**Hand-over note: folding doll stroller**

The customer sells toys through supermarkets and wants a folding doll stroller for children from three years. The child pushes it, and an adult folds it for the car or cupboard. It is a cheap toy, so cost comes before everything except safety. Plan for 100,000 a year.

**Use**
- It takes a doll up to 400 mm long and 1 kg, strapped in. The customer will also try 2 kg.
- The child's hands should be 480 to 600 mm above the floor.
- It is used indoors and on pavements, and is sometimes damp.
- The cloth comes off for washing without tools.

**Size**
- Open, it is at most 320 mm wide, to pass between furniture.
- Folded, it must fit a shelf slot of 700 x 150 x 150 mm.
- It weighs at most 1.1 kg, so that a child can lift it over a step.

**Safety and strength**
- It has two separate locks against folding, and one must engage by itself on opening.
- It stays upright on a 10 degree slope, facing any way, with the 1 kg doll.
- Each handle takes 20 N downward.
- Anything a child can grasp stays on under a 90 N pull.
- Whatever the adult presses to lock it takes 100 N.
- There are no open ends or sharp edges.

Processes and suppliers are open.

---

**1. What the brief fixes**

The doll's seat needs about 200 mm of width, but the folded slot is only 150 mm. The stroller must therefore fold sideways as well as lengthways. The load cases are 20 N on the seat, 20 N down on each grip, a 90 N pull on any part and 100 N on the lock.

**2. A frame that shrinks in two directions**

A frame that only folds flat is simpler, but it stays as wide as its seat and misses the slot. I use two side frames joined by two crosses.

- Each side is a four-bar linkage of front leg, handle tube, rear leg and seat tube. The handles swing forward by about 175 degrees.
- Each cross tube has a fixed length. As the sides stretch, the crosses grow longer and narrower and pull the sides together.
- Open, the bottom cross spans 257 mm along and 199 mm across. The rear cross spans 307 by 206 mm.
- The pivots are spaced so that both crosses ask for the same width through the fold. Rivet play takes up the rest.

The folded length is 283 mm from grip rivet to rear leg pivot, plus 273 mm of leg, 37 mm of wheel and about 35 mm of grip: 628 mm. The rear corners close from 206 to about 50 mm, which brings the 285 mm width down to about 130 mm.

**3. One thin steel tube for the whole frame**

All twelve tubes are S235 steel, 11 x 0.6 mm.

- **Strength:** 20 N at the grip rivet acts 210 mm behind the strap's rivet, which gives 4.2 N m. The drilled section has a modulus of 47 mm³, so the stress is 90 MPa against a yield of 235. An 8 mm tube would reach about 190 MPa.
- **Mass:** 3.83 m at 0.154 g/mm is 590 g, and everything else adds about 310 g. A 1 mm wall would bring the stroller to about 1.25 kg, over the limit.

Handle tubes and rear legs stay straight. The front leg, seat tube and cross tubes are bent at 55 mm radius, five times the diameter, to spare the thin wall.

**4. Cross ends that turn two ways**

A cross tube's end turns against the side frame and also within its cross. One rivet cannot allow both, so each end sits on an angle bracket with two rivets at right angles. One bracket serves all eight places. The tubes of a cross bow apart by 7.2 mm each, which makes room for a 3 mm spacer between them and keeps their ends in one plane.

**5. Two locks that work differently**

A second hand-set latch would not engage by itself, so the locks are of two kinds.

- **Toggle:** two like PP links span the rear corners. Pressed down, they pass 3 mm beyond straight. Each tail lands on a lug of the other link, and a barbed tongue clicks in. A load that narrows the frame presses the tails harder onto the lugs. An estimated lift of 25 N frees them.
- **Safety catches:** a PP catch on each rear leg is sprung forward, so that its nose lies about 2 mm under the main hinge's tail. It drops in as the frame opens. If the toggle is left up, the hinge lands on the nose.

With 100 N on the toggle's middle, each corner carries 50 N. The link's weakest section is at its 3 mm notch, 13 mm from the middle rivet, where the stress is about 15 MPa, roughly half of PP's yield. If only one tail bears, it is about 21 MPa.

**6. An opening stop inside the hinge**

The main hinge holds the front leg in a socket and carries the handle's pivot between two cheeks. Open, the handle tube lies on a 2 mm wall at the hinge's tail. A 20 N push on the grip puts an estimated 100 N on that wall.

**7. Wheels in fixed pairs**

Eight PP wheels, 74 mm across, turn on four axles, one wheel on each side of a leg, so the leg is loaded centrally. Swivel wheels would add pieces and cost. The grips stand behind the rear axle, so a push down lifts the front wheels for steering.

**8. A cloth seat that hangs and slides on**

The back hangs by tape loops from the handle tubes, where the upper brackets stop the loops from sliding down. The seat lies on the seat tubes, and a pocket under its front takes their tips. The back is about 270 mm high. The seat is 145 mm deep, with 196 mm between its tubes.

**9. Making the pieces at 100,000 a year**

- **Tubes:** sawn, bent where needed, drilled in jigs and powder coated. Holes stay clear of the bends.
- **PP mouldings:** draft of 0.5 to 1 degree and walls mostly 2 to 3 mm. Grip, hinge, strap and catch need slides for their tube rooms. The bracket needs one side pin. Toggle link, wheel and spacer pull straight.
- **Catch spring:** stainless strip, blanked and formed on a multi-slide.
- **Tube plugs:** moulded LDPE cups that cap all 20 free ends, leaving only a 3.5 mm hole in each head.
- **Back panel, seat panel and pocket:** cut on steel-rule dies. The seat panel's die also clips its allowances, for less than a CNC table would.
- **Bought:** 31 semi-tubular steel rivets of 4 mm in seven lengths, four axles, binding, tapes and hook-and-loop tape.

**10. Order of assembly**

1. Press the plugs into the free tube ends, with their eyes in line with the rivet holes.
2. Rivet the bottom cross at its middle and add its two rear brackets.
3. Rivet the toggle links together, then build them into the rear cross with its lower brackets.
4. Rivet hinge and front bracket to each front leg. Rivet strap, upper bracket and grip to each handle tube, and catch with spring to each rear leg. Join the three.
5. Rivet the sides to the crosses and add the seat tubes. The riveter stops at a set height, so that pivots stay free.
6. Fit the wheels and clinch the axles.
7. Sew the seat, slide its pocket over the tube tips and thread its loops over the grips.

**11. Check against the brief**

| Target | Verdict |
|---|---|
| Hands at 480 to 600 mm | Met: about 512 to 542 mm |
| Doll of 400 mm | Met: it sits about 240 mm tall against a 270 mm back. Waist and crotch straps hold it; their fastener's grip is to be tested |
| 1 kg doll, tried with 2 kg | Seat tubes met: 10 N on each tip, 63 mm past its pivot, gives 13 MPa. Toggle not shown with 1 kg, as PP creeps under a lasting 42 N, and not met with 2 kg: 84 N, where free pins hold about 50 N. Thicker links, as below, and seams to be tested |
| Width 320 mm | Met: 285 mm |
| Folded 700 x 150 x 150 mm | Frame met as drawn: about 630 x 130 x 135 mm; whether the deeper rear cross and the bulk of the folded cloth fit in the last 15 mm is to be tested |
| Mass 1.1 kg | Met as drawn: about 0.9 kg; open again once the frame is made to carry a child |
| Two locks, one automatic | Met in number; that the light springs drop the catches in every time is to be tested. Neither lock is yet strong enough for a child who climbs in |
| 10 degree slope | To be tested. Backward is worst: a doll's centre 300 mm up shifts 53 mm, and it sits about 90 mm ahead of the rear axle |
| 20 N on each grip | Tube met at 90 MPa; hinge stop to be tested, as its thin wall may bed in |
| 90 N pull | Grip (about 5 MPa at its rivet hole) and wheels (90 N on 14 mm² under the axle's clinch, 6 MPa) met by calculation for a straight pull. Pulls across a grip or at a wheel's rim, plugs and sewn tapes to be tested: the two plugs at the seat tips hold by press fit alone, an estimated 100 N before the LDPE relaxes, and need a barb or rivet unless aged samples hold |
| 100 N on the lock | Links met by calculation at 15 to 21 MPa, under PP's yield of some 30; the corner brackets to be tested |
| No open ends or sharp edges | Tube ends met; edges to be checked on samples |
| Pavements, damp use | Coated tubes and zinc-plated rivets; to be tested, as are wear and kerb knocks on the PP wheels |
| Cloth off without tools | To be tried on first samples. As it slides off by hand, the buyer must say whether the 90 N pull covers it |
| Cost | Not costed; quotes for tools, pieces and assembly are needed before release |

Trade-offs I accept, except the first four: the first two and the fourth must be changed and tested before release, and the third tried; the model doesn't have these changes yet and still shows the slim toggle links, the 0.6 mm tubes and both locks as described above:

- The toggle is a slim strut. The 1 kg doll puts an estimated 42 N on it, and with free pins it would buckle sideways near 50 N. It relies on its lap and riveted ends for more. The 2 kg doll doubles the load to 84 N, and at that rate a child of 15 kg who climbs in brings about 630 N. Both links must be sized for the child, at the cost of longer toggle and corner rivets and a deeper rear cross; half as thick again, they would hold only 50 N x 1.5³, about 169 N.
- The frame is not sized for a child who climbs in. Frame and both locks must be made to carry that child without folding, at the weight the test house sets, which puts the mass limit at stake: a 1 mm tube wall alone brings 1.25 kg.
- The adult must hold both catches back until the handles have swung 90 degrees. If they are let go sooner, they stop the fold and must be pulled again, so the leaflet has to say so. If samples show that two hands can't also swing the handles, the catches need a hold-back.
- Nothing holds the bundle closed, so it may spread beyond its slot. It needs a strap or clip.
- The drafted wheel bores are 0.25 to 0.44 mm larger than the axle, so the wheels rock a little.

design.py (build123d, millimetres) builds the pieces and their assembly, and ends with product, the parts list, where each made piece names the folder of its shop programs. Its other words: bodies: what moves as one, the first standing still; joins: how the copies of a body hold; joints: a tree, each at 0 in the pose drawn; flexible: thin and springy; stops: copies that meet at the end of a range; loops: pins that close a linkage; followers: pushed along until they touch; rolls: how it runs on the floor; springs: their two ends; order: each copy with the way it comes from, and how far; show: about six seconds of the product at work; set: formed after fitting; along: threaded on before the wire is fixed; slings: cloth or cord fast to two bodies; bends: pressed aside as the other moves; in_place: wound, tied or threaded where it sits; limbs: a latch, tab or flap that bends as part of its piece; carries: the load of its use; yearly: how many are made in a year; spec: the ratings, loads, sizes and flows of such a product; turn: leaves its place by turning. Part 1 of 2:

FILE: design.py
"""Umbrella-fold doll stroller. It runs toward +x; its right side is -y."""
from functools import cache
from math import asin, atan, cos, degrees, floor, hypot, radians, sin, tan

from build123d import *


# Tubes and rivets
TUBE, BEND_R = 11, 55
TUBE_WALL = 0.6
END = 5  # tube beyond its last rivet
RIVET, RIVET_HEAD, HEAD_HIGH, CLINCH, CLINCH_HIGH, RIVET_BORE = 4, 7.2, 1.4, 6, 1, 2.8  # semi-tubular, JIS B 1215
TUBE_HOLE, HOLE = 4.3, 4.2  # before the powder coat; moulded
PLAY = 0.2  # between neighbours on one rivet; the riveter stops at a set height, so that the pivots stay free

# Side frame. The pivots are spaced so that both crosses ask for one width through the whole fold,
# and the sides stay parallel instead of splaying in the play of their rivets
HALF_TRACK = 121
MAIN_PIVOT = Vector(-2, 0, 260)
HANDLE_SLOPE, FRONT_SLOPE, FOOT_SLOPE, REAR_SLOPE = 42, 45, 78, 67.5
STRAP_AT, UPPER_AT, GRIP_AT = 60, 256, 343  # up the handle tube from the main pivot
SEAT_AT, FRONT_AT, KNEE_AT = 51, 211, 250  # down the front leg from its top rivet
CATCH_AT, CORNER_AT = 50.5, 171  # down the rear leg from its pivot
HINGE_DROP, STRAP_DROP = 18, 14.5  # front leg and rear leg pivot below the handle tube
SEAT_KNEE, SEAT_TIP, SEAT_SLOPE = 22, 41, 16  # seat tube beyond the front leg
BOW_FLAT, BOW_RUN = 22, 66  # cross tubes: half the middle straight, and the slope beside it

# Mouldings
WALL, DRAFT, CORE_DRAFT = 2, 1, 0.5
CHEEK, CHEEK_GAP, SOCKET = 8, 5.7, 5.7  # half widths outside and inside, and the radius at a socket's floor
RING, RING_BORE, RING_HIGH = 12, 8.6, 1  # guard ring round a rivet head
HINGE_TAIL, HINGE_NOSE, HINGE_TOP, NOSE_WALL = 29.5, 10.5, 7.5, -7
STRAP_WIDE = 15
CATCH_R, CATCH_HEEL, CATCH_NOSE, NOSE_ANGLE, CATCH_SWING = 7, (-8.5, 33), 38.5, 43, 35
STRIP, SPRING_WIDE, SPRING_ROOT, SPRING_R, SPRING_TIP = 0.15, 9, 4.5, 17, 1.5  # the catch's leaf spring
SPRING_CURL, SPRING_FREE = 84, 24  # its curl as fitted, and how much more when free
CLIP, EAR, EAR_R, EAR_BEND, TIP_R = 5.6, 4, 3, 0.6, 1  # its half widths round the leg and across an ear, and its radii
CATCH_GAP = CLIP + STRIP + PLAY
GRIP_HALF, GRIP_MOUTH, GRIP_FLOOR, THROAT_R, GRIP_RIB = 7, 18, 19, 17, 15
GRIP_HEEL, GRIP_BACK = (-20, 8.5), [(-83, 17), (-16, 55), (-20, 135), 3, (-60, 26), (-180, 4)]
GRIP_SCALLOPS = [(78, 14), (-38, 2.5), (50, 18.5), (-38, 2.5), (44, 21), (-24, 2.5), (30, 35)]
LEAF, BRACKET_WIDE, FLANGE_OFF, FLANGE_HOLE = 3, 14, 9.5, 12.5  # angle bracket
SPACER = 12
LINK_THICK, LINK_HALF, LINK_EYE, LINK_BOSS, PAST_CENTRE = 4.4, 10, 9, 9, 3  # toggle links
RIB_HIGH, LINK_RIM, LINK_WEB, LINK_RECESS, RIBS_AT, RECESS_AT = 6, 2.5, 3.4, 0.6, 36, 55
NOTCH_AT, NOTCH_R, NOTCH, RIVET_PANEL = 13, 8, 3, 17  # the notch in a link's top edge, and the raised panel at its middle rivet
TAIL, TAIL_THICK, RAMP_FOOT, RAMP_TOP = 33, 6.6, 7, 15
LUG_AT, LUG_LONG, LUG_THICK, LUG_TOP, LUG_HIGH = 25, 8, 4, 6, 3.3  # the stop inside the other link's tail
TONGUE_LONG, TONGUE_WIDE, TONGUE_THICK, TONGUE_Y, TONGUE_OFF = 19, 7, 2, -1.5, 2.2
BARB, BARB_LONG, BARB_TOP, BARB_LAND, BARB_HOLD, BARB_LEAD, TONGUE_LIFT = 1.4, 3, 2.5, 0.6, 50, 30, 7
WHEEL_R, TREAD, RIM_R, STEP_R, DOME_R, DOME, RECESS_R = 37, 13, 31, 28.5, 21.5, 80, 5.5
HUB_OUT, HUB_LONG, HUB_BORE, RIBS = 2.6, 10.6, 4.25, 6
DISC = HUB_OUT + TREAD - 3.2
SLOTS, SLOT_R, SLOT_LONG, SLOT_WIDE = 12, 23, 5, 1.6
PLUG_HEAD, PLUG_HOLE = 1.2, 3.5
PLUG_LONG, PLUG_WALL, PLUG_TIGHT, PLUG_EYE = 22, 1.5, 0.35, 4.5  # its thin skirt gives by more than the tube's bore strays
PLUG_SKIRT = TUBE / 2 - TUBE_WALL + PLUG_TIGHT / 2

CLOTH, TAPE, BINDING = 0.5, 0.4, 12
TOP_CORNER, EDGE_Y, EDGE_SLOPE = Vector(-177, 0, 429), 108, 44  # the back's side edges
BACK_SLOPE, TOP_DEPTH, WING, WING_R = 60, 15, 55, 20
SEAT_LEVEL, SEAT_FLOOR, SEAT_BEND, RIDGE_R = -9, 32, 90, 6  # the seat's middle under the tubes' axes, half its width, and its folds
HEM_MIDDLE, HEM_CORNER, HEM_LONG, HEM_RISE, HEM_LAP = -15, -7.5, 55, 4, 3.5  # the bound edge that hangs down at its front and sides
SEAM, SEAM_FULL, SEAM_END, SEAM_FOLD = 11, 86, 96, 0.5  # the allowance under the back, which runs out toward the tubes
POCKET_LONG, POCKET_R, POCKET_END = 53, 4, 45
BELT, BELT_DEPTH, BELT_AT, BELT_SLANT, BELT_LAP = 22, 57, 252, 30, 20
PAD_WIDE, PAD_LONG, PAD_OFF, PAD, CROTCH_EYE = 20, 40, 14, 1.6, 8
LOOP_WIDE, LOOP_LAP = 10, 15
LOOP_EDGES = (  # upper and lower edge of a hanging loop, from the bracket's rivet: inward, off the handle tube, and up it
    [(7, 10.5, -3), (0, 8.5, 6), (-5.5, 5, 13), (-6.5, -1.5, 20), (0, -6.5, 25), (7, -1, 25), (10.5, 7, 16), (11, 10.5, 2)],
    [(10, 4, -9), (3, 6.5, -6), (-4, 6, -2), (-7.5, 0, 5), (-1, -6.5, 13), (6, -3.5, 14.5), (10, 0, 10), (11, 2, -2)])
FOLD = 157.4  # of the toggle links against each other, at the top of their rise


def way(angle):
    """Unit vector in the side view."""
    return Vector(cos(radians(angle)), 0, sin(radians(angle)))


def slope(vector):
    return -Vector(1, 0, 0).get_signed_angle(vector, Vector(0, 1, 0))


def tangent(angle, radius):
    """From the start of a bend to its corner."""
    return radius * tan(radians(abs(angle)) / 2)


# Pivots of a side frame
Y = Vector(0, 1, 0)
UP_HANDLE, DOWN_FRONT, DOWN_REAR = way(180 - HANDLE_SLOPE), way(-FRONT_SLOPE), way(180 + REAR_SLOPE)
STRAP_RIVET, UPPER_PIVOT, GRIP_RIVET = (MAIN_PIVOT + UP_HANDLE * at for at in (STRAP_AT, UPPER_AT, GRIP_AT))
LEG_RIVET = MAIN_PIVOT + way(-90 - FRONT_SLOPE) * HINGE_DROP
SEAT_PIVOT, FRONT_PIVOT, KNEE = (LEG_RIVET + DOWN_FRONT * at for at in (SEAT_AT, FRONT_AT, KNEE_AT))
REAR_PIVOT = STRAP_RIVET + way(-90 - HANDLE_SLOPE) * STRAP_DROP
FOOT, REAR_LEG = (KNEE.Z - WHEEL_R) / sin(radians(FOOT_SLOPE)), (REAR_PIVOT.Z - WHEEL_R) / sin(radians(REAR_SLOPE))
CATCH_PIVOT, CORNER, REAR_AXLE = (REAR_PIVOT + DOWN_REAR * at for at in (CATCH_AT, CORNER_AT, REAR_LEG))
FRONT_AXLE = KNEE + way(-FOOT_SLOPE) * FOOT
SEAT_SPAN, SEAT_RISE = (SEAT_PIVOT - CORNER).length, slope(SEAT_PIVOT - CORNER)
TIP = SEAT_PIVOT + way(SEAT_RISE) * SEAT_KNEE + way(SEAT_SLOPE) * (SEAT_TIP + PLUG_HEAD)

# Stacks on the rivets: three layers inside each side frame, and the toggle behind the corners
R, LAYER = TUBE / 2, LEAF + PLAY
FIRST = HALF_TRACK - R - PLAY
SECOND = FIRST - LAYER
SEAT_Y = SECOND - LAYER - R
REAR_Y, BOTTOM_Y = FIRST - FLANGE_HOLE, SECOND - FLANGE_HOLE
INSIDE, OUTSIDE = FLANGE_OFF - PLAY - R, FLANGE_OFF + LAYER + R  # a cross tube's axis from its bracket's pivot
LINKS = 2 * (LINK_THICK + PLAY)
TOGGLE = LINKS + 2 * LAYER
BOW = R + PLAY + LEAF / 2
GRIPS = {"Short rivet": TUBE + LAYER + PLAY, "Cheek rivet": 2 * CHEEK, "Bracket rivet": TUBE + 2 * LAYER + PLAY,
         "Cross rivet": 2 * TUBE + LAYER + PLAY, "Long rivet": 2 * TUBE + 2 * LAYER + 2 * PLAY,
         "Toggle rivet": LINKS - PLAY, "Corner rivet": LAYER + TOGGLE + TUBE + PLAY, "Axle": TUBE + 2 * HUB_LONG + 4 * PLAY}

# Crosses: the way their rivets point, their ends in the side view, and their tubes' lengths between the end rivets
UNDER = way(slope(FRONT_PIVOT - CORNER) - 90 + degrees(asin((OUTSIDE + INSIDE) / (FRONT_PIVOT - CORNER).length)))
BEHIND = way(slope(UPPER_PIVOT - CORNER) + 90 - degrees(asin((OUTSIDE + TOGGLE - INSIDE) / (UPPER_PIVOT - CORNER).length)))
BOTTOM_ENDS = CORNER + UNDER * OUTSIDE, FRONT_PIVOT - UNDER * INSIDE
REAR_ENDS = CORNER + BEHIND * (OUTSIDE + TOGGLE), UPPER_PIVOT + BEHIND * INSIDE
BOTTOM_MIDDLE, REAR_MIDDLE = ((a + b) / 2 for a, b in (BOTTOM_ENDS, REAR_ENDS))
BOTTOM_SPAN, REAR_SPAN = (hypot((b - a).length, 2 * y) for (a, b), y in ((BOTTOM_ENDS, BOTTOM_Y), (REAR_ENDS, REAR_Y)))
LINK, LINK_TILT = hypot(REAR_Y, PAST_CENTRE), degrees(atan(PAST_CENTRE / REAR_Y))
TOGGLE_PIVOT = CORNER + BEHIND * (FLANGE_OFF + LAYER + LINK_THICK + PLAY / 2) + way(slope(BEHIND) + 90) * PAST_CENTRE


def route(start, heading, moves):
    """A line of straights (length) and bends (angle, radius)."""
    at, ahead = Vector(start), Vector(1, 0).rotate(Axis.Z, heading)
    with BuildLine() as line:
        for move in moves:
            edge = JernArc(at, ahead, move[1], move[0]) if isinstance(move, tuple) else Line(at, at + ahead * move)
            at, ahead = edge @ 1, edge % 1
    return line.wire()


def bent(lengths, angles, radius=BEND_R):
    """Straights and bends from the lengths between corners."""
    cuts = [0, *(tangent(angle, radius) for angle in angles), 0]
    moves = [move for k, length in enumerate(lengths) for move in (length - cuts[k] - cuts[k + 1], (angles[k % len(angles)], radius))]
    return moves[:-1]


def cross_tube(span):
    angle, run = degrees(atan(BOW / BOW_RUN)), hypot(BOW, BOW_RUN)
    arm = span / 2 + END - BOW_FLAT - BOW_RUN
    return -span / 2 - END, bent([arm, run, 2 * BOW_FLAT, run, arm], [angle, -angle, -angle, angle]), [(-span / 2, 0), (0, BOW), (span / 2, 0)], (0, 1, 0)


def kinked(first, angle, second):
    """The end of a second straight."""
    return first + second * cos(radians(angle)), second * sin(radians(angle))


LEG_TOP = HINGE_TAIL - WALL - 0.5
TUBES = {  # where it starts on x, its straights and bends, its holes, and the way they run
    "Handle tube": (-END, [END + GRIP_AT + GRIP_FLOOR - 0.5], [(at, 0) for at in (0, STRAP_AT, UPPER_AT, GRIP_AT)], (0, 0, 1)),
    "Rear leg": (-END, [REAR_LEG + 2 * END], [(at, 0) for at in (0, CATCH_AT, CORNER_AT, REAR_LEG)], (0, 0, 1)),
    "Front leg": (-LEG_TOP, bent([LEG_TOP + KNEE_AT, FOOT + END], [FRONT_SLOPE - FOOT_SLOPE]),
                  [(0, 0), (SEAT_AT, 0), (FRONT_AT, 0), kinked(KNEE_AT, FRONT_SLOPE - FOOT_SLOPE, FOOT)], (0, 0, 1)),
    "Seat tube": (-END, bent([END + SEAT_SPAN + SEAT_KNEE, SEAT_TIP], [SEAT_SLOPE - SEAT_RISE]), [(0, 0), (SEAT_SPAN, 0)], (0, 0, 1)),
    "Bottom cross tube": cross_tube(BOTTOM_SPAN),
    "Rear cross tube": cross_tube(REAR_SPAN)}
FREE_ENDS = {**dict.fromkeys(TUBES, (0, 1)), "Handle tube": (0,), "Front leg": (1,)}  # 0 the start, 1 the end; the others lie in sockets


def tube(name):
    start, moves, holes, along = TUBES[name]
    path = route((start, 0), 0, moves)
    with BuildPart() as part:
        with BuildSketch(Plane.YZ.offset(start)):
            Circle(R)
            Circle(R - TUBE_WALL, mode=Mode.SUBTRACT)
        sweep(path=path)
        with Locations(*(Plane(hole, z_dir=along) for hole in holes)):
            Cylinder(TUBE_HOLE / 2, 2 * TUBE, mode=Mode.SUBTRACT)
    return part.part


def make_handle_tube():
    return tube("Handle tube")


def make_front_leg():
    return tube("Front leg")


def make_rear_leg():
    return tube("Rear leg")


def make_seat_tube():
    return tube("Seat tube")


def make_bottom_cross_tube():
    return tube("Bottom cross tube")


def make_rear_cross_tube():
    return tube("Rear cross tube")


def make_rivet(grip):
    """Semi-tubular rivet with an oval head, as set."""
    with BuildPart() as rivet:
        with BuildSketch(Plane.XZ):
            with BuildLine():
                shank = Polyline((RIVET_HEAD / 2, HEAD_HIGH / 4), (RIVET_HEAD / 2, 0), (RIVET / 2, 0), (RIVET / 2, -grip), (CLINCH / 2, -grip))
                roll = ThreePointArc(shank @ 1, (RIVET / 2 + 0.2, -grip - CLINCH_HIGH), (RIVET_BORE / 2, -grip))
                bore = Polyline(roll @ 1, (RIVET_BORE / 2, 1 - grip), (0, 2 - grip), (0, HEAD_HIGH))
                TangentArc(bore @ 1, shank @ 0, tangent=(1, 0))
            make_face()
        revolve()
    return rivet.part


def drafted(outline, high, angle=DRAFT):
    """An outline drawn up or down along z, narrowing by the draft."""
    base = Plane((0, 0, outline.center().Z), z_dir=(0, 0, high))
    with BuildPart() as prism:
        extrude(outline, abs(high), dir=base.z_dir)
        draft([face for face in prism.faces() if abs(face.normal_at().Z) < 0.5], base, angle)
    return prism.part


def rivet_seats(*points, ring=RING):
    """Bosses on a cheek, each with a ring that guards the rivet's head."""
    with BuildPart() as seats:
        with BuildSketch(Plane.XY.offset(CHEEK / 2)):
            with Locations(*points):
                Circle(ring / 2)
        extrude(amount=CHEEK / 2 + RING_HIGH, taper=DRAFT)
        with BuildSketch(Plane.XY.offset(CHEEK)):
            with Locations(*points):
                Circle(RING_BORE / 2)
        extrude(amount=RING_HIGH, mode=Mode.SUBTRACT)
    return seats.part


def cored_hole(d, deep):
    """The room of a long mould pin that stands on z = 0; d is its size at the narrow end."""
    return Solid.make_cone(d / 2 + deep * tan(radians(CORE_DRAFT)), d / 2, deep)


def socket(bottom):
    """The room for a tube's end, opening along the plane's normal."""
    with BuildPart() as room:
        with Locations(bottom):
            Cone(SOCKET, SOCKET + 80 * tan(radians(CORE_DRAFT)), 80, align=(Align.CENTER, Align.CENTER, Align.MIN))
    return room.part


def gap(start, heading, half=CHEEK_GAP):
    """The room between two cheeks, which widens from a point toward a heading."""
    with BuildPart() as room:
        with BuildSketch(Plane(start, x_dir=(0, 0, 1), z_dir=Vector(1, 0).rotate(Axis.Z, heading))):
            Rectangle(2 * half, 130)
        extrude(amount=80, taper=-CORE_DRAFT)
    return room.part


GRIP_AXIS = Plane((0, 0, 0), x_dir=(0, 0, 1), z_dir=Vector(1, 0).rotate(Axis.Z, -HANDLE_SLOPE))


def grip_socket():
    return socket(GRIP_AXIS.offset(-GRIP_FLOOR))


def make_grip():
    """The rivet at the origin, x forward and y up; the hook is an I section with a scalloped underside."""
    along, outline = Rot(0, 0, -HANDLE_SLOPE), route(GRIP_HEEL, 125, GRIP_BACK + GRIP_SCALLOPS)
    with BuildSketch() as hook:
        with BuildLine():
            add(outline)
            TangentArc(outline @ 1, GRIP_HEEL, tangent=outline % 1)
        make_face()
    with BuildSketch(Plane.XY.offset(CHEEK)) as pockets:
        add(hook.sketch)
        offset(amount=-WALL, kind=Kind.ARC)
        with Locations(along * Pos(0, GRIP_RIB)):
            Rectangle(100, 1.5, mode=Mode.SUBTRACT)
    with BuildPart() as neck:
        with BuildSketch(Plane.YZ):
            with Locations((CHEEK, 0)):
                SlotOverall(30, 2 * GRIP_HALF - 1, align=(Align.MAX, Align.CENTER))
        revolve(axis=Axis((0, CHEEK + THROAT_R, 0), (0, 0, -1)), revolution_arc=104)
        Box(GRIP_FLOOR + WALL + 0.5, 60, 20, align=(Align.MAX, Align.MIN, Align.CENTER), mode=Mode.INTERSECT)
    with BuildSketch(Plane.XY.offset(-CHEEK)) as relief:  # cores out the neck from the far side
        with Locations((0.5 - GRIP_FLOOR, SOCKET + WALL)):
            Rectangle(GRIP_FLOOR, THROAT_R, align=Align.MIN)
        with Locations((0, CHEEK + THROAT_R)):
            Circle(THROAT_R + 3, mode=Mode.SUBTRACT)
        fillet(relief.vertices(), 0.7)
    with BuildPart() as grip:
        add(drafted(hook.face(), GRIP_HALF))
        fillet(grip.edges().group_by(Axis.Z)[-1], 0.8)
        add(rivet_seats((0, 0)))
        mirror(about=Plane.XY)
        with Locations(GRIP_AXIS.offset(GRIP_MOUTH)):
            Cone(GRIP_HALF + 0.3, CHEEK + 0.2, GRIP_MOUTH + GRIP_FLOOR + WALL, align=(Align.CENTER, Align.CENTER, Align.MAX))
        add(along * neck.part)
        hollow = add([drafted(face, WALL / 2 - CHEEK) for face in pockets.sketch.faces()], mode=Mode.SUBTRACT)
        mirror(hollow, Plane.XY, mode=Mode.SUBTRACT)
        add([grip_socket(), along * drafted(relief.sketch.face(), 1.5 * CHEEK)], mode=Mode.SUBTRACT)
        Hole(HOLE / 2)
    return grip.part


def hinge_socket():
    return socket(Plane.YZ.offset(WALL - HINGE_TAIL).shift_origin((WALL - HINGE_TAIL, -HINGE_DROP, 0)))


def hinge_channel():
    """The handle tube lies on the wall at the tail when open, and clears the low wall at the nose when folded."""
    saddle = -R - HINGE_TAIL * tan(radians(FRONT_SLOPE - HANDLE_SLOPE)) - 0.1
    tail, nose = WALL - HINGE_TAIL, HINGE_NOSE - WALL
    with BuildPart() as room:
        with BuildSketch():
            Polygon((-60, 60), (-60, saddle), (tail, saddle), (tail + 0.2, -HINGE_DROP), (nose - 0.2, -HINGE_DROP), (nose, NOSE_WALL), (40, NOSE_WALL), (40, 60), align=None)
        extrude(amount=CHEEK, both=True)
        add(gap((0, -HINGE_DROP), 90), mode=Mode.INTERSECT)
        with Locations((0, -HINGE_DROP)):
            Cylinder(SOCKET + WALL, 100, rotation=(0, 90, 0), mode=Mode.SUBTRACT)
    return room.part


def make_main_hinge():
    """The handle's pivot at the origin; the front leg's socket lies below it and opens toward +x."""
    rivets = (0, 0), (0, -HINGE_DROP)
    with BuildPart() as hinge:
        with BuildSketch():
            with Locations((HINGE_NOSE, HINGE_TOP)):
                RectangleRounded(HINGE_NOSE + HINGE_TAIL, 40, 2.5, align=Align.MAX)
        extrude(amount=CHEEK, taper=DRAFT)
        with BuildSketch(Plane.YZ):
            SlotCenterToCenter(2 * HINGE_DROP, 2 * CHEEK)
        extrude(amount=40, both=True, mode=Mode.INTERSECT)
        add(rivet_seats(*rivets))
        mirror(about=Plane.XY)
        add([hinge_socket(), hinge_channel()], mode=Mode.SUBTRACT)
        with Locations(*rivets):
            Hole(HOLE / 2)
    return hinge.part


def strap_room():
    with BuildPart() as room:
        add(gap((0, 0), -90))
        Cylinder(CHEEK_GAP, 130, rotation=(0, 90, 0))
    return room.part


def make_leg_strap():
    """Wraps the handle tube, which runs along x; its cheeks hang down to the rear leg's pivot."""
    rivets = (0, 0), (0, -STRAP_DROP)
    with BuildPart() as strap:
        with BuildSketch():
            SlotCenterToCenter(2 * STRAP_DROP, STRAP_WIDE, rotation=90)
        extrude(amount=CHEEK, taper=DRAFT)
        with BuildSketch(Plane.YZ):
            SlotCenterPoint((-STRAP_DROP, 0), (0, 0), 2 * CHEEK)
        extrude(amount=STRAP_WIDE, both=True, mode=Mode.INTERSECT)
        add(rivet_seats(*rivets))
        mirror(about=Plane.XY)
        add(strap_room(), mode=Mode.SUBTRACT)
        with Locations(*rivets):
            Hole(HOLE / 2)
    return strap.part


CATCH_AXIS = 90 - CATCH_SWING / 2


def catch_rooms():
    """The wedge in which the rear leg swings, between the back wall and the nose wall, and the opening below it.
    The nose wall is set back for the spring, up to a land at its tip that stops on the leg."""
    land, rise = R + 0.05, 3
    back = [Vector(x, land).rotate(Axis.Z, CATCH_SWING / 2) for x in (70, rise)]
    nose = [Vector(x, -y).rotate(Axis.Z, -CATCH_SWING / 2) for x, y in ((rise, CATCH_GAP), (CATCH_NOSE - 6, CATCH_GAP), (CATCH_NOSE - 4, land), (70, land))]
    root = (back[-1].X, 0)
    with BuildPart() as wedge:
        with BuildSketch():
            Polygon(*back, (0, 0), *nose, align=None)
        extrude(amount=CHEEK, both=True)
        add(gap(root, 0, CATCH_GAP), mode=Mode.INTERSECT)
    return [Rot(0, 0, CATCH_AXIS) * room for room in (wedge.part, gap(root, 180, CATCH_GAP))]

def make_safety_catch():
    """x across the rear leg and y up it. Its spring swings it forward, where its nose lies under the main hinge's tail and blocks the fold.
    It is held back by hand until the handles have swung 90 degrees; from there the handle tube pushes it back."""
    x, y = CATCH_HEEL
    with BuildPart() as catch:
        with BuildSketch():
            with BuildLine():
                foot = CenterArc((0, 0), CATCH_R, 187, 180 - 7 - CATCH_SWING)
                nose = CenterArc((0, 0), CATCH_NOSE, NOSE_ANGLE, 4)
                heel = CenterArc(CATCH_HEEL, 3, 79, 108)
                for first, second in ((foot, nose), (nose, heel), (heel, foot)):
                    Line(first @ 1, second @ 0)
            make_face()
        extrude(amount=CHEEK, taper=DRAFT)
        with BuildSketch(Plane.XY.offset(CHEEK)):
            with Locations(CATCH_HEEL):
                Circle(1.4)
            Polygon((x + 1.5, y - 3.5), (x - 1, y - 3.5), (x + 0.3, y - 16), (x + 1.5, y - 16), align=None)
        extrude(amount=-CHEEK / 2, taper=DRAFT, mode=Mode.SUBTRACT)
        add(rivet_seats((0, 0), ring=RING - 1))
        mirror(about=Plane.XY)
        add(catch_rooms(), mode=Mode.SUBTRACT)
        Hole(HOLE / 2)
    return catch.part

SPRING_LEAF = route((CLIP + STRIP / 2, EAR), 90, [SPRING_ROOT - EAR, (-SPRING_CURL, SPRING_R + STRIP / 2), SPRING_TIP])


def make_catch_spring():
    """It lies inside the catch: its ears on the rivet, its web on the rear leg, and the tip of its leaf on the nose wall"""
    half = CLIP + STRIP / 2
    with BuildPart() as spring:
        with BuildSketch(Plane.XZ):
            trace(route((-EAR, -half), 0, bent([EAR + half, 2 * half, EAR + half], [90, 90], EAR_BEND + STRIP / 2)), STRIP)
        extrude(amount=EAR, both=True)
        fillet(spring.edges().filter_by(Axis.Z).group_by(Axis.X)[0], EAR_R)
        with BuildSketch():
            trace(SPRING_LEAF, STRIP)
        extrude(amount=SPRING_WIDE / 2, both=True)
        fillet(spring.faces().sort_by(Axis.X)[-1].edges().sort_by(SortBy.LENGTH)[:2], TIP_R)
        Hole(HOLE / 2)
    return spring.part


def make_angle_bracket():
    """The web lies on z = 0 against the frame; the flange stands on its +y side."""
    with BuildPart() as flange:
        with BuildSketch():
            with Locations((0, FLANGE_OFF + LEAF / 2)):
                Rectangle(BRACKET_WIDE, LEAF)
        extrude(amount=FLANGE_HOLE + BRACKET_WIDE / 2, taper=CORE_DRAFT)
        with BuildSketch(Plane.XZ):
            SlotCenterToCenter(2 * FLANGE_HOLE, BRACKET_WIDE, rotation=90)
        extrude(amount=-20, mode=Mode.INTERSECT)
        with Locations((0, FLANGE_OFF, FLANGE_HOLE)):
            Cylinder(HOLE / 2, 3 * LEAF, rotation=(90, 0, 0), mode=Mode.SUBTRACT)
    with BuildPart() as bracket:
        with BuildSketch():
            Circle(BRACKET_WIDE / 2)
            Rectangle(BRACKET_WIDE, FLANGE_OFF + LEAF / 2, align=(Align.CENTER, Align.MIN))
        extrude(amount=LEAF, taper=CORE_DRAFT)
        Hole(HOLE / 2)
        add(flange.part)
    return bracket.part


def make_spacer():
    with BuildPart() as spacer:
        with BuildSketch():
            Circle(SPACER / 2)
        extrude(amount=LEAF, taper=DRAFT)
        Hole(HOLE / 2)
    return spacer.part


KINK = Rot(0, 0, -2 * LINK_TILT)  # a link's tail lies along the other link
TONGUE = KINK * Pos(-TAIL, TONGUE_Y, -TONGUE_OFF)  # the inner face of its root


def tail_room():
    """The hollow of a link's tail, open below, in which the other link's lug lands."""
    with BuildPart() as room:
        with BuildSketch():
            with Locations((-RAMP_FOOT, LUG_TOP)):
                Rectangle(TAIL - RAMP_FOOT - LEAF, 2 * LINK_HALF, align=Align.MAX)
        extrude(amount=-LUG_HIGH - PLAY, taper=DRAFT)
        split(bisect_by=Plane((-RAMP_TOP, 0, -LUG_HIGH - PLAY), z_dir=(LINK_THICK - TAIL_THICK, 0, RAMP_TOP - RAMP_FOOT)))
    return KINK * room.part


def link_tongue():
    """A leaf at the tail's end; its barb clicks into a dimple in the other link's face"""
    high = BARB + PLAY
    hold, lead = (high / tan(radians(angle)) for angle in (BARB_HOLD, BARB_LEAD))
    top, low = BARB_TOP, BARB_TOP - hold - BARB_LAND - lead
    with BuildPart() as tongue:
        with BuildSketch():
            with Locations((-TONGUE_LONG, 0)):
                RectangleRounded(TONGUE_LONG + WALL, TONGUE_WIDE, 1, align=(Align.MIN, Align.CENTER))
        extrude(amount=-TONGUE_THICK)
        with BuildSketch(Plane.YZ.offset(-TONGUE_LONG)):
            Polygon((top, 0), (top, TONGUE_OFF), (top - hold, TONGUE_OFF + high), (low + lead, TONGUE_OFF + high), (low, TONGUE_OFF), (low, 0), align=None)
        extrude(amount=BARB_LONG)
    return TONGUE * tongue.part


def make_toggle_link():
    """Two of these lie face to face on z = 0; the middle rivet at the origin, the corner rivet on +x. Just past centre each
    tail lands on the other link's lug and each tongue clicks in; a lift of some 25 N on the brace frees them again."""
    with BuildSketch() as outline:
        with BuildLine():
            tail = [(KINK * Pos(-TAIL, y)).position for y in (LINK_HALF, -LINK_HALF)]
            sides = Polyline((LINK, LINK_EYE), (RIBS_AT, LINK_HALF), (0, LINK_HALF), *tail, (0, -LINK_HALF), (RIBS_AT, -LINK_HALF), (LINK, -LINK_EYE))
            ThreePointArc(sides @ 0, (LINK + LINK_EYE, 0), sides @ 1)
        make_face()
        with Locations((NOTCH_AT, LINK_HALF - NOTCH + NOTCH_R)):
            Circle(NOTCH_R, mode=Mode.SUBTRACT)
    with BuildSketch() as pockets:
        Polygon((RIBS_AT, WALL / 2), (LINK - LINK_EYE, WALL / 2), (LINK - LINK_EYE, LINK_EYE - LINK_RIM), (RIBS_AT, LINK_HALF - LINK_RIM), align=None)
        mirror(about=Plane.XZ)
    with BuildPart() as link:
        add(drafted(outline.face(), -TAIL_THICK))
        with BuildSketch(Plane.XZ):  # the outer face: raised tail, flat lap, and ribs that run out before the bracket
            Polygon((-RAMP_TOP, -TAIL_THICK), (-RAMP_FOOT, -LINK_THICK), (RIBS_AT - 4, -LINK_THICK), (RIBS_AT + 2, -RIB_HIGH),
                    (LINK - 25, -RIB_HIGH), (LINK - 10, -LINK_THICK), (LINK + 10, -LINK_THICK), (LINK + 10, -10), (-RAMP_TOP, -10), align=None)
        extrude(amount=2 * LINK_HALF, both=True, mode=Mode.SUBTRACT)
        add([drafted(Pos(0, 0, -RIB_HIGH) * face, RIB_HIGH - LINK_WEB) for face in pockets.sketch.faces()], mode=Mode.SUBTRACT)
        with BuildSketch(Plane.XY.offset(-LINK_THICK)):
            SlotCenterPoint((RIVET_PANEL / 2, 0), (0, 0), RING - 1)
            Circle(RING_BORE / 2, mode=Mode.SUBTRACT)
        extrude(amount=-RING_HIGH)
        with BuildSketch():
            add(pockets.sketch)
            Rectangle(2 * RECESS_AT, 2 * LINK_HALF, mode=Mode.SUBTRACT)
        extrude(amount=-LINK_RECESS, mode=Mode.SUBTRACT)
        with BuildSketch():  # the barb's dimple, and a core behind the rivet's panel
            with Locations((TAIL + TONGUE_LONG + 1, TONGUE_Y + BARB_TOP - PLAY / 2)):
                Rectangle(BARB_LONG + 2, TONGUE_WIDE - 1.5, align=Align.MAX)
            SlotCenterPoint((RIVET_PANEL / 2 + 1, 0), (RIVET_PANEL - 1, 0), RING - 4)
            Circle(LINK_BOSS / 2, mode=Mode.SUBTRACT)
        extrude(amount=-BARB - PLAY, mode=Mode.SUBTRACT)
        with BuildSketch():
            with Locations((LUG_AT, LUG_TOP)):
                RectangleRounded(LUG_LONG, LUG_THICK, 0.8, align=(Align.CENTER, Align.MAX))
        extrude(amount=LUG_HIGH, taper=DRAFT)
        with BuildSketch():
            with Locations((LINK, 0)):
                Circle(LINK_BOSS / 2)
        extrude(amount=LINK_THICK + PLAY, taper=DRAFT)
        add(link_tongue())
        add([tail_room(), Pos(LINK, 0, -LINK_THICK) * cored_hole(HOLE, LINKS - PLAY)], mode=Mode.SUBTRACT)
        Hole(HOLE / 2)
    return link.part


def make_wheel():
    """The hub's inner end lies on z = 0; the back is hollow and ribbed."""
    face, hub, lean = HUB_OUT + TREAD, HUB_BORE / 2 + WALL, TREAD * tan(radians(DRAFT))
    step = face - 2
    with BuildPart() as hollow:
        with BuildSketch(Plane.XZ):
            with BuildLine():
                inner = Polyline((DOME_R, DISC - WALL), (STEP_R + WALL - 0.5, DISC - WALL), (RIM_R + WALL - 0.3, step - WALL), (RIM_R + WALL, face - WALL),
                                 (WHEEL_R - WALL - lean, face - WALL), (WHEEL_R - WALL, HUB_OUT), (WHEEL_R - WALL, 0), (hub, 0),
                                 (hub + lean, HUB_LONG - WALL), (RECESS_R + WALL, HUB_LONG - WALL), (RECESS_R + WALL + 0.2, face - 0.6 - WALL))
                RadiusArc(inner @ 1, inner @ 0, DOME)
            make_face()
        revolve()
        with BuildSketch(Plane.XY.offset(face)):
            with PolarLocations(WHEEL_R / 2 + 1, RIBS, 180 / SLOTS):
                Rectangle(WHEEL_R - 4, 1.4)
        extrude(amount=-8, taper=DRAFT, mode=Mode.SUBTRACT)
    with BuildPart() as wheel:
        with BuildSketch(Plane.XZ) as section:
            with BuildLine():
                outer = Polyline((RECESS_R + 0.2, face - 0.4), (RECESS_R, HUB_LONG), (0, HUB_LONG), (0, 0), (hub, 0), (WHEEL_R - WALL, HUB_OUT), (WHEEL_R, HUB_OUT),
                                 (WHEEL_R - lean, face), (RIM_R, face), (RIM_R - 0.3, step), (STEP_R, step), (STEP_R - 0.3, DISC), (DOME_R, DISC))
                RadiusArc(outer @ 1, outer @ 0, -DOME)
            make_face()
            fillet(section.vertices().group_by(Axis.Y)[-1].sort_by(Axis.X)[-1], 1.5)
        revolve()
        add([hollow.part, cored_hole(HUB_BORE, HUB_LONG)], mode=Mode.SUBTRACT)
        with BuildSketch():
            with PolarLocations(SLOT_R, SLOTS):
                Rectangle(SLOT_WIDE, SLOT_LONG)
        extrude(amount=face, mode=Mode.SUBTRACT)
    return wheel.part


def plug_core():
    with BuildPart() as room:
        with Locations(Plane.YZ):
            bore = PLUG_SKIRT - PLUG_WALL
            Cone(bore, bore + 40 * tan(radians(CORE_DRAFT)), 40, align=(Align.CENTER, Align.CENTER, Align.MIN))
            Cylinder(PLUG_HOLE / 2, 2 * PLUG_HEAD)
    return room.part


def make_tube_plug():
    """A push-in cup; the tube starts at x = 0, and its end rivet passes through the skirt. At the seat tubes' tips the press fit alone holds it."""
    with BuildPart() as plug:
        with Locations(Plane.YZ):
            Cylinder(R, PLUG_HEAD, align=(Align.CENTER, Align.CENTER, Align.MAX))
            Cylinder(PLUG_SKIRT, PLUG_LONG, align=(Align.CENTER, Align.CENTER, Align.MIN))
        fillet(plug.edges().sort_by(Axis.X)[0], 1)
        chamfer(plug.edges().sort_by(Axis.X)[-1], 0.4)
        add(plug_core(), mode=Mode.SUBTRACT)
        with Locations((END, 0)):
            Hole(PLUG_EYE / 2)
    return plug.part


# The seat's frames: the back has x across, y up its slope and z forward; the seat has x forward along the tubes' tips
BACK = Plane(TOP_CORNER - way(90 - BACK_SLOPE) * TOP_DEPTH, x_dir=Y, z_dir=way(90 - BACK_SLOPE)).location
SEAT = Plane(TIP, x_dir=way(SEAT_SLOPE), z_dir=way(90 + SEAT_SLOPE)).location
LOOP = Plane(UPPER_PIVOT, x_dir=-Y, z_dir=UP_HANDLE).location
SEAT_ON_BACK = BACK.inverse() * SEAT
SEAT_FRONT, SEAT_HALF, BELT_STACK = CLOTH + TAPE, SEAT_Y + R + CLOTH + TAPE, 2 * CLOTH + PAD
SEAT_RAKE = tan(atan(-SEAT_LEVEL / (SEAT_Y - SEAT_FLOOR)) + asin(R / hypot(SEAT_LEVEL, SEAT_Y - SEAT_FLOOR)))  # up to the top of a tube


def wing(side):
    """Two planes through a side edge of the back: the wing's own, facing in, and the one square to it, facing the cloth."""
    corner, edge = Vector(side * EDGE_Y, 0, TOP_DEPTH), Vector(0, -1, 0).rotate(Axis.X, EDGE_SLOPE - BACK_SLOPE)
    inward = Vector(side * cos(radians(WING)), 0, sin(radians(WING))).cross(edge) * -side
    return Plane(corner, z_dir=inward), Plane(corner, z_dir=edge.cross(inward) * side)


@cache
def trough(inset, depth=0, radius=WING_R):
    """The room in front of the back and between its wings."""
    with BuildPart() as room:
        with Locations((0, -150, depth + inset)):
            Box(340, 380, 200, align=(Align.CENTER, Align.CENTER, Align.MIN))
        for side in (-1, 1):
            split(bisect_by=wing(side)[0].offset(inset))
        fillet(room.edges().group_by(Axis.Z)[0].sort_by(SortBy.LENGTH)[-2:], radius - inset)
    return room.part


@cache
def back_outline(inset):
    """All that lies inside the back's top and side edges."""
    with BuildPart() as room:
        with Locations((0, -inset, 0)):
            Box(260, 320, 300, align=(Align.CENTER, Align.MAX, Align.CENTER))
        for side in (-1, 1):
            split(bisect_by=wing(side)[1].offset(inset))
    return room.part


def under(half, front, level, radii=(), rise=0, long=300):
    """All that lies under a line across the seat, which is given from the middle outward and drawn back from x = front."""
    half = [*half, (half[-1][0], -150)]
    with BuildPart() as room:
        with BuildSketch(Plane.YZ.offset(front)) as section:
            Polygon(*half[::-1], *((-y, z) for y, z in half), align=None)
            for (y, z), radius in zip(half, radii):
                fillet([section.vertices().sort_by_distance((s * y, z))[0] for s in (-1, 1)], radius)
            offset(amount=level, kind=Kind.INTERSECTION)
        extrude(amount=long, dir=way(180 - rise))
    return room.part


@cache
def seat_bed(level, front):
    """The seat sags between the tubes and hangs down outside them."""
    half = [(SEAT_FLOOR, SEAT_LEVEL), (SEAT_HALF, SEAT_LEVEL + (SEAT_HALF - SEAT_FLOOR) * SEAT_RAKE)]
    return under(half, SEAT_FRONT + front, level, (SEAT_BEND, RIDGE_R))


def under_hem(level):
    return under([(SEAT_FLOOR, HEM_MIDDLE), (SEAT_Y, HEM_CORNER), (150, HEM_CORNER)], HEM_LAP, level, (SEAT_BEND,), HEM_RISE, HEM_LONG + 10)


@cache
def under_seam(level):
    low, high = SEAT_LEVEL - SEAM, R + CLOTH + TAPE + PLAY
    return under([(SEAT_FLOOR, low), (SEAM_FULL, low + (SEAM_FULL - SEAT_FLOOR) * SEAT_RAKE), (SEAT_Y - 3, high), (150, high)], 0, level)


def ribbon(line):
    """The section of a piece of cloth along a line."""
    with BuildSketch() as section:
        trace(line, CLOTH)
    return section.sketch


def cloth(skins):
    """Cloth laid on faces, its edges square to them."""
    with BuildPart() as piece:
        for face in (face for skin in skins for face in skin.faces()):
            thicken(face, CLOTH)
    return piece.part


def allowances(room, end):
    """Faces turned down over the straight top edges at the front (1) or rear (-1) end of a room, and clipped at its curves."""
    flats, laps = room.faces().filter_by(GeomType.PLANE), []
    for top in (face for face in flats if face.normal_at().Z > 0.9):
        for side in (face for face in flats if end * face.normal_at().X > 0.3):
            for edge in (edge for edge in top.edges() if edge in side.edges() and edge.length > 2 * SEAM):
                up, out = top.normal_at(), side.normal_at()
                along, line = out.cross(up).normalized(), route((-3, 0), 0, bent([3, BINDING], [-up.get_angle(out)], SEAM_FOLD))
                laps.append(Shell.extrude(Plane(edge.center(), up.cross(along), along).offset(2 - edge.length / 2) * line, along * (edge.length - 4)))
    return laps


@cache
def seat_outline():
    """The seat ends at the back, but its sides run on under the wings to the front legs."""
    with BuildPart() as room:
        add([SEAT_ON_BACK.inverse() * trough(2 * CLOTH + SEAM_FOLD), SEAT_ON_BACK.inverse() * trough(-1) & under_seam(-CLOTH - TAPE)])
        with Locations(*((0, s * (SEAT_HALF + 2)) for s in (-1, 1))):
            Box(2 * HEM_LONG, 20, 40)
    return room.part


@cache
def make_seat_panel():
    """It lies on the tubes' tips. Its edges hang down into the bindings, at the rear along the back."""
    bed = seat_bed(0, 0)
    rear = bed & SEAT_ON_BACK.inverse() * trough(CLOTH) & Solid.make_box(300, 2 * SEAM_END, 100, Plane((-300, -SEAM_END, -50)))
    field = seat_outline() & seat_bed(1, -SEAM_FOLD) - under_hem(0)
    return cloth([bed.shell() & field, *(lap - under_hem(0) for lap in allowances(bed, 1)), *(lap - under_seam(0) for lap in allowances(rear, -1))])


def make_seat_binding():
    """Folded over the seat's front and side edges."""
    with BuildPart() as window:
        with BuildSketch(Plane.YZ):
            Rectangle(2 * SEAT_Y, 100)
            with Locations((0, HEM_LAP)):
                Rectangle(300, 50, align=(Align.CENTER, Align.MIN))
        extrude(amount=-300)
    with BuildPart() as binding:
        add(seat_bed(CLOTH + TAPE, CLOTH + TAPE))
        fillet(binding.edges().group_by(Axis.X)[-1].sort_by(Axis.Z)[1:], SEAM_FOLD + CLOTH + TAPE)
        add(seat_outline(), mode=Mode.INTERSECT)
        add([under_hem(-TAPE), seat_bed(-TAPE, -TAPE), Pos(-HEM_LAP, 0) * window.part], mode=Mode.SUBTRACT)
        add(Pos(CLOTH, 0) * window.part & seat_bed(0, 0), mode=Mode.SUBTRACT)
        add(make_seat_panel(), mode=Mode.SUBTRACT)
    return binding.part


def make_pocket():
    """A strip under the seat's front, stitched to its middle so that it makes a flat sleeve for each tube's tip.
    Its sides and ends are turned up inside the hanging edge and sewn through the binding"""
    low, half = SEAT_LEVEL - CLOTH / 2, SEAT_Y + R + CLOTH / 2
    sleeve = route((-half, -CLOTH), -90, bent([-CLOTH - low, 2 * half, -CLOTH - low], [90, 90], POCKET_R))
    end = route((CLOTH / 2 - 3, low), 0, bent([3, R - low], [90], SEAM_FOLD + CLOTH / 2))
    ends = [extrude(Plane.XZ.offset(s * (half - POCKET_R - 1)) * ribbon(end), -s * POCKET_END) for s in (-1, 1)]
    with BuildPart() as pocket:
        extrude(Plane.YZ.offset(-SEAM_FOLD) * ribbon(sleeve), POCKET_LONG, dir=(-1, 0, 0))
        add([tab & seat_bed(-2 * CLOTH, 0) for tab in ends])
    return pocket.part


@cache
def make_back_panel():
    return cloth([trough(0).shell() & back_outline(0) - SEAT_ON_BACK * under_seam(0)])


def make_back_binding():
    """Folded over all four edges; the lowest hangs under the seat, and takes in the seat's allowance too."""
    seam, bed, panels = SEAT_ON_BACK * under_seam(0), SEAT_ON_BACK * seat_bed(-2 * CLOTH, 0), [make_back_panel(), SEAT_ON_BACK * make_seat_panel()]
    with BuildPart() as binding:
        add(trough(-CLOTH - TAPE))
        add((trough(TAPE) - bed, trough(CLOTH + TAPE)), mode=Mode.SUBTRACT)
        add(back_outline(-TAPE), mode=Mode.INTERSECT)
        add(SEAT_ON_BACK * under_seam(-TAPE), mode=Mode.SUBTRACT)
        add(back_outline(BINDING) - SEAT_ON_BACK * seat_bed(BINDING - SEAM, 0) - SEAT_ON_BACK * under_seam(HEM_LAP), mode=Mode.SUBTRACT)
        add(back_outline(BINDING) & trough(0) - bed - seam, mode=Mode.SUBTRACT)
        add(panels, mode=Mode.SUBTRACT)
    return binding.part


def waist_strap(side, depth):
    with BuildPart() as strap:
        with BuildSketch():
            with Locations(Pos(0, -BELT_AT) * Rot(0, 0, 90 - side * (90 - BELT_SLANT)) * Pos(-BELT_LAP, 0)):
                Rectangle(170, BELT, align=(Align.MIN, Align.CENTER))
        extrude(amount=100)
        add(back_outline(1), mode=Mode.INTERSECT)
        add(trough(TAPE, depth - TAPE, 3), mode=Mode.INTERSECT)
        add(trough(TAPE + CLOTH, depth - TAPE, 3), mode=Mode.SUBTRACT)
    return strap.part


def make_right_waist_strap():
    return waist_strap(-1, BELT_DEPTH + BELT_STACK - CLOTH)


def make_left_waist_strap():
    return waist_strap(1, BELT_DEPTH)


def make_hook_and_loop():
    with BuildPart() as pad:
        with Locations(Rot(0, 0, BELT_SLANT) * Pos(PAD_OFF, 0)):
            Box(PAD_LONG, PAD_WIDE, PAD, align=(Align.CENTER, Align.CENTER, Align.MIN))
    return pad.part


def make_crotch_strap():
    """Doubled, and sewn along the seat's middle; its bight stands up and loops loosely round the waist straps."""
    start, low, turn = -HEM_LAP - 0.5, SEAT_LEVEL + 1.5 * CLOTH, BACK_SLOPE + SEAT_SLOPE
    front = (SEAT_ON_BACK.inverse() * Pos(0, BELT_LAP - BELT_AT, BELT_DEPTH + BELT_STACK + CLOTH / 2)).position
    legs = []
    for top, level in ((front, low + CLOTH + 0.05), (front - way(90 - turn) * CROTCH_EYE, low)):
        rise = (top.Z - level) / sin(radians(turn))
        legs.append([start - top.X - rise * cos(radians(turn)), rise])
    moves = [*bent(legs[0], [-turn], 12), (180, CROTCH_EYE / 2), *bent(legs[1][::-1], [turn], 12)]
    with BuildPart() as strap:
        extrude(Plane.XZ * ribbon(route((start, low + CLOTH + 0.05), 180, moves)), BELT / 2, both=True)
    return strap.part


def make_left_loop():
    """A slack loop of tape that goes over the grip and hangs on the bracket; both ends are sewn to the back's top corner."""
    side, edge = wing(1)
    corner = Plane(side.origin, x_dir=edge.z_dir, z_dir=-side.z_dir).offset(CLOTH + TAPE).location
    lap, edges = Plane((Pos(0, HALF_TRACK) * LOOP).inverse() * BACK * corner), []
    for x, points in zip((0.5, LOOP_WIDE - 0.5), LOOP_EDGES):
        outer, inner = (lap.from_local_coords((x, 1.5, z)) for z in (1.5, 0.5))
        edges.append(Edge.make_spline([outer, *map(Vector, points), inner], parameters=list(range(len(points) + 2))))
    with BuildPart() as loop:
        thicken(Face.make_surface_from_curves(*edges), TAPE / 2, both=True)
        with Locations(lap.location * Pos(0, 2.5)):
            Box(LOOP_WIDE, LOOP_LAP, 2, align=(Align.MIN, Align.MAX, Align.MIN))
    return loop.part


def make_right_loop():
    with BuildPart() as loop:
        mirror(make_left_loop(), Plane.YZ)
    return loop.part


def side_view(point, angle, y):
    """x along the angle, z across the stroller."""
    return Plane(point + Y * y, x_dir=way(angle), z_dir=-Y).location


def both(point, angle, y=HALF_TRACK):
    return [side_view(point, angle, s * y) for s in (-1, 1)]


def facing(point, normal, y_dir=None):
    return Plane(point, x_dir=y_dir.cross(normal) if y_dir else None, z_dir=normal).location

def outward(point, y):
    """On both sides, z pointing out."""
    return [facing(point + Y * (s * y), Y * s) for s in (-1, 1)]


def brackets(point, y, flange):
    return [facing(point + Y * (s * y), Y * -s, flange) for s in (-1, 1)]


def flange_rivets(point, y, head, reach):
    return [facing(point + Y * (s * y) + head * reach, head) for s in (-1, 1)]


def cross(ends, y, bow):
    """The tube that starts at the right corner bows the given way, the other against it."""
    a, b = ends
    along = [(b - a - Y * (2 * s * y)).normalized() for s in (-1, 1)]
    return [Plane((a + b) / 2, x_dir=x, z_dir=x.cross(bow * -s)).location for x, s in zip(along, (-1, 1))]


def free_ends(name):
    """x points into the tube, z along its holes."""
    start, moves, _, along = TUBES[name]
    path = route((start, 0), 0, moves)
    return [Plane(path @ t, x_dir=path % t * (1 - 2 * t), z_dir=along).location for t in FREE_ENDS[name]]

PLACES = {"Handle tube": both(MAIN_PIVOT, 180 - HANDLE_SLOPE), "Front leg": both(LEG_RIVET, -FRONT_SLOPE),
          "Rear leg": both(REAR_PIVOT, 180 + REAR_SLOPE), "Seat tube": both(CORNER, SEAT_RISE, SEAT_Y),
          "Bottom cross tube": cross(BOTTOM_ENDS, BOTTOM_Y, -UNDER), "Rear cross tube": cross(REAR_ENDS, REAR_Y, BEHIND)}
PLUGS = [(f"{name}-{n}", at * end) for name in TUBES for n, at in enumerate(PLACES[name], 1) for end in free_ends(name)]
CATCHES = both(CATCH_PIVOT, REAR_SLOPE - 90)
TOGGLE_LINKS = [facing(TOGGLE_PIVOT - face * (PLAY / 2), face, way(slope(BEHIND) - 90)) * Rot(0, 0, LINK_TILT) for face in (BEHIND, -BEHIND)]

if __name__ == "__main__":
    handle_tube, front_leg, rear_leg, seat_tube = make_handle_tube(), make_front_leg(), make_rear_leg(), make_seat_tube()
    bottom_cross_tube, rear_cross_tube = make_bottom_cross_tube(), make_rear_cross_tube()
    grip, main_hinge, leg_strap, safety_catch, catch_spring = make_grip(), make_main_hinge(), make_leg_strap(), make_safety_catch(), make_catch_spring()
    bracket, spacer, wheel, link, plug = make_angle_bracket(), make_spacer(), make_wheel(), make_toggle_link(), make_tube_plug()
    rivets = {name: make_rivet(length) for name, length in GRIPS.items()}
    assembly = Compound(children=[
        *[at * handle_tube for at in PLACES["Handle tube"]],  # Handle tube
        *[at * front_leg for at in PLACES["Front leg"]],  # Front leg
        *[at * rear_leg for at in PLACES["Rear leg"]],  # Rear leg
        *[at * seat_tube for at in PLACES["Seat tube"]],  # Seat tube
        *[at * bottom_cross_tube for at in PLACES["Bottom cross tube"]],  # Bottom cross tube
        *[at * rear_cross_tube for at in PLACES["Rear cross tube"]],  # Rear cross tube
        *[at * plug for _, at in PLUGS],  # Tube plug
        *[at * grip for at in both(GRIP_RIVET, 0)],  # Grip
        *[at * main_hinge for at in both(MAIN_PIVOT, -FRONT_SLOPE)],  # Main hinge
        *[at * leg_strap for at in both(STRAP_RIVET, -HANDLE_SLOPE)],  # Leg strap
        *[at * safety_catch for at in CATCHES],  # Safety catch
        *[at * catch_spring for at in CATCHES],  # Catch spring
        *[at * bracket for at in brackets(FRONT_PIVOT, SECOND, -UNDER) + brackets(CORNER, SECOND, UNDER)],  # Angle bracket
        *[at * bracket for at in brackets(UPPER_PIVOT, FIRST, BEHIND) + brackets(CORNER, FIRST, BEHIND)],  # Angle bracket
        *[at * spacer for point, y in ((FRONT_PIVOT, FIRST), (SEAT_PIVOT, FIRST), (SEAT_PIVOT, SECOND)) for at in outward(point, y - LEAF)],  # Spacer
        *[facing(point - axis * (LEAF / 2), axis) * spacer for point, axis in ((BOTTOM_MIDDLE, UNDER), (REAR_MIDDLE, BEHIND))],  # Spacer
        *[at * spacer for k in (1, 2) for at in flange_rivets(REAR_ENDS[0], REAR_Y, BEHIND, -R - k * LAYER)],  # Spacer
        *[at * link for at in TOGGLE_LINKS],  # Toggle link
        *[facing(axle + Y * (s * HALF_TRACK + t * (R + PLAY)), Y * t) * wheel for axle in (FRONT_AXLE, REAR_AXLE) for t in (-1, 1) for s in (-1, 1)],  # Wheel
        *[at * rivets["Cheek rivet"] for point in (LEG_RIVET, MAIN_PIVOT, STRAP_RIVET, REAR_PIVOT, GRIP_RIVET, CATCH_PIVOT) for at in outward(point, HALF_TRACK + CHEEK)],  # Cheek rivet
        *[at * rivets["Bracket rivet"] for at in outward(FRONT_PIVOT, HALF_TRACK + R)],  # Bracket rivet
        *[at * rivets["Short rivet"] for at in flange_rivets(FRONT_PIVOT, BOTTOM_Y, -UNDER, FLANGE_OFF + LEAF) + flange_rivets(CORNER, BOTTOM_Y, UNDER, OUTSIDE + R)],  # Short rivet
        *[at * rivets["Short rivet"] for at in flange_rivets(UPPER_PIVOT, REAR_Y, BEHIND, FLANGE_OFF + LEAF) + outward(UPPER_PIVOT, HALF_TRACK + R)],  # Short rivet
        facing(TOGGLE_PIVOT - BEHIND * (GRIPS["Toggle rivet"] / 2), -BEHIND) * rivets["Toggle rivet"],  # Toggle rivet-1
        *[at * rivets["Long rivet"] for at in outward(SEAT_PIVOT, HALF_TRACK + R) + outward(CORNER, HALF_TRACK + R)],  # Long rivet
        *[at * rivets["Corner rivet"] for at in flange_rivets(REAR_ENDS[0], REAR_Y, BEHIND, R)],  # Corner rivet
        *[facing(point + axis * (BOW + R), axis) * rivets["Cross rivet"] for point, axis in ((BOTTOM_MIDDLE, UNDER), (REAR_MIDDLE, BEHIND))],  # Cross rivet
        *[at * rivets["Axle"] for axle in (FRONT_AXLE, REAR_AXLE) for at in outward(axle, HALF_TRACK + GRIPS["Axle"] / 2)],  # Axle
        BACK * make_back_panel(),  # Back panel-1
        BACK * make_back_binding(),  # Back binding-1
        SEAT * make_seat_panel(),  # Seat panel-1
        SEAT * make_seat_binding(),  # Seat binding-1
        SEAT * make_pocket(),  # Pocket-1
        Pos(0, -HALF_TRACK) * LOOP * make_right_loop(),  # Right loop-1
        Pos(0, HALF_TRACK) * LOOP * make_left_loop(),  # Left loop-1
        BACK * make_right_waist_strap(),  # Right waist strap-1
        BACK * make_left_waist_strap(),  # Left waist strap-1
        BACK * Pos(0, -BELT_AT, BELT_DEPTH + CLOTH) * make_hook_and_loop(),  # Hook-and-loop fastener-1
        SEAT * make_crotch_strap(),  # Crotch strap-1
    ])

BLUE, PALE, TAPE_BLUE, PRINT = "#3f9fee plastic", "#a3cbdc paint", "#7390e0 fabric", "#e2e0ec fabric"
MOULDINGS = ["Grip", "Main hinge", "Leg strap", "Safety catch", "Angle bracket", "Spacer", "Toggle link", "Wheel"]
PANELS = ["Back panel", "Seat panel", "Pocket"]
TAPES = {"Right loop": (LOOP_WIDE, 125), "Left loop": (LOOP_WIDE, 125), "Right waist strap": (BELT, 160), "Left waist strap": (BELT, 160), "Crotch strap": (BELT, 280)}
BACK_CLOTH = ["Back panel-1", "Back binding-1", "Right waist strap-1", "Left waist strap-1", "Hook-and-loop fastener-1"]
SEAT_CLOTH = ["Seat panel-1", "Seat binding-1", "Pocket-1", "Crotch strap-1"]
SEWN = {"Back binding-1": "Back panel-1, Seat panel-1, Right loop-1, Left loop-1, Right waist strap-1, Left waist strap-1",
        "Seat binding-1": "Seat panel-1, Pocket-1", "Seat panel-1": "Back panel-1, Pocket-1, Crotch strap-1",
        "Hook-and-loop fastener-1": "Right waist strap-1, Left waist strap-1"}
UNLOCKED = {"right catch": CATCH_SWING, "left catch": CATCH_SWING}
CRUMPLED = {
    "Back panel-1": "Main hinge-2, Safety catch-2, Cheek rivet-2, Cheek rivet-4, Cheek rivet-12, Cross rivet-2, Spacer-8, Spacer-9, Spacer-10, "
                    "Spacer-11, Spacer-12, Toggle link-1, Toggle link-2, tongue 1, tongue 2, Toggle rivet-1, Angle bracket-4, Angle bracket-7, "
                    "Angle bracket-8, Short rivet-4, Long rivet-4, Corner rivet-1, Corner rivet-2, Wheel-6, Wheel-8, "
                    "Tube plug-5, Tube plug-11, Tube plug-15, Tube plug-17, Tube plug-19",
    "Back binding-1": "Toggle link-1, Corner rivet-1, Tube plug-5, Tube plug-17",
    "Seat panel-1": "Spacer-4, Spacer-6, Spacer-7, Long rivet-2", "Seat binding-1": "Handle tube-2",
    "Left waist strap-1": "Main hinge-2, Safety catch-2, Tube plug-5", "Right waist strap-1": "Main hinge-2", "Crotch strap-1": "Main hinge-2, Spacer-4, Spacer-6",
    "Hook-and-loop fastener-1": "Main hinge-2"}


def made(names, material, finish):
    return {name: {"folder": name.lower().replace(" ", "_"), "material": material, "finish": finish} for name in names}


def hinge(name, on, moves, at, axis=Y, **more):
    return {"name": name, "type": "hinge", "on": on, "moves": moves, "at": at, "axis": axis, **more}


def loop(first, second, at, axis=Y):
    return {"between": [first, second], "at": at, "axis": axis}


def plugs_of(copy):
    return {f"Tube plug-{k}": at for k, (owner, at) in enumerate(PLUGS, 1) if owner == copy}
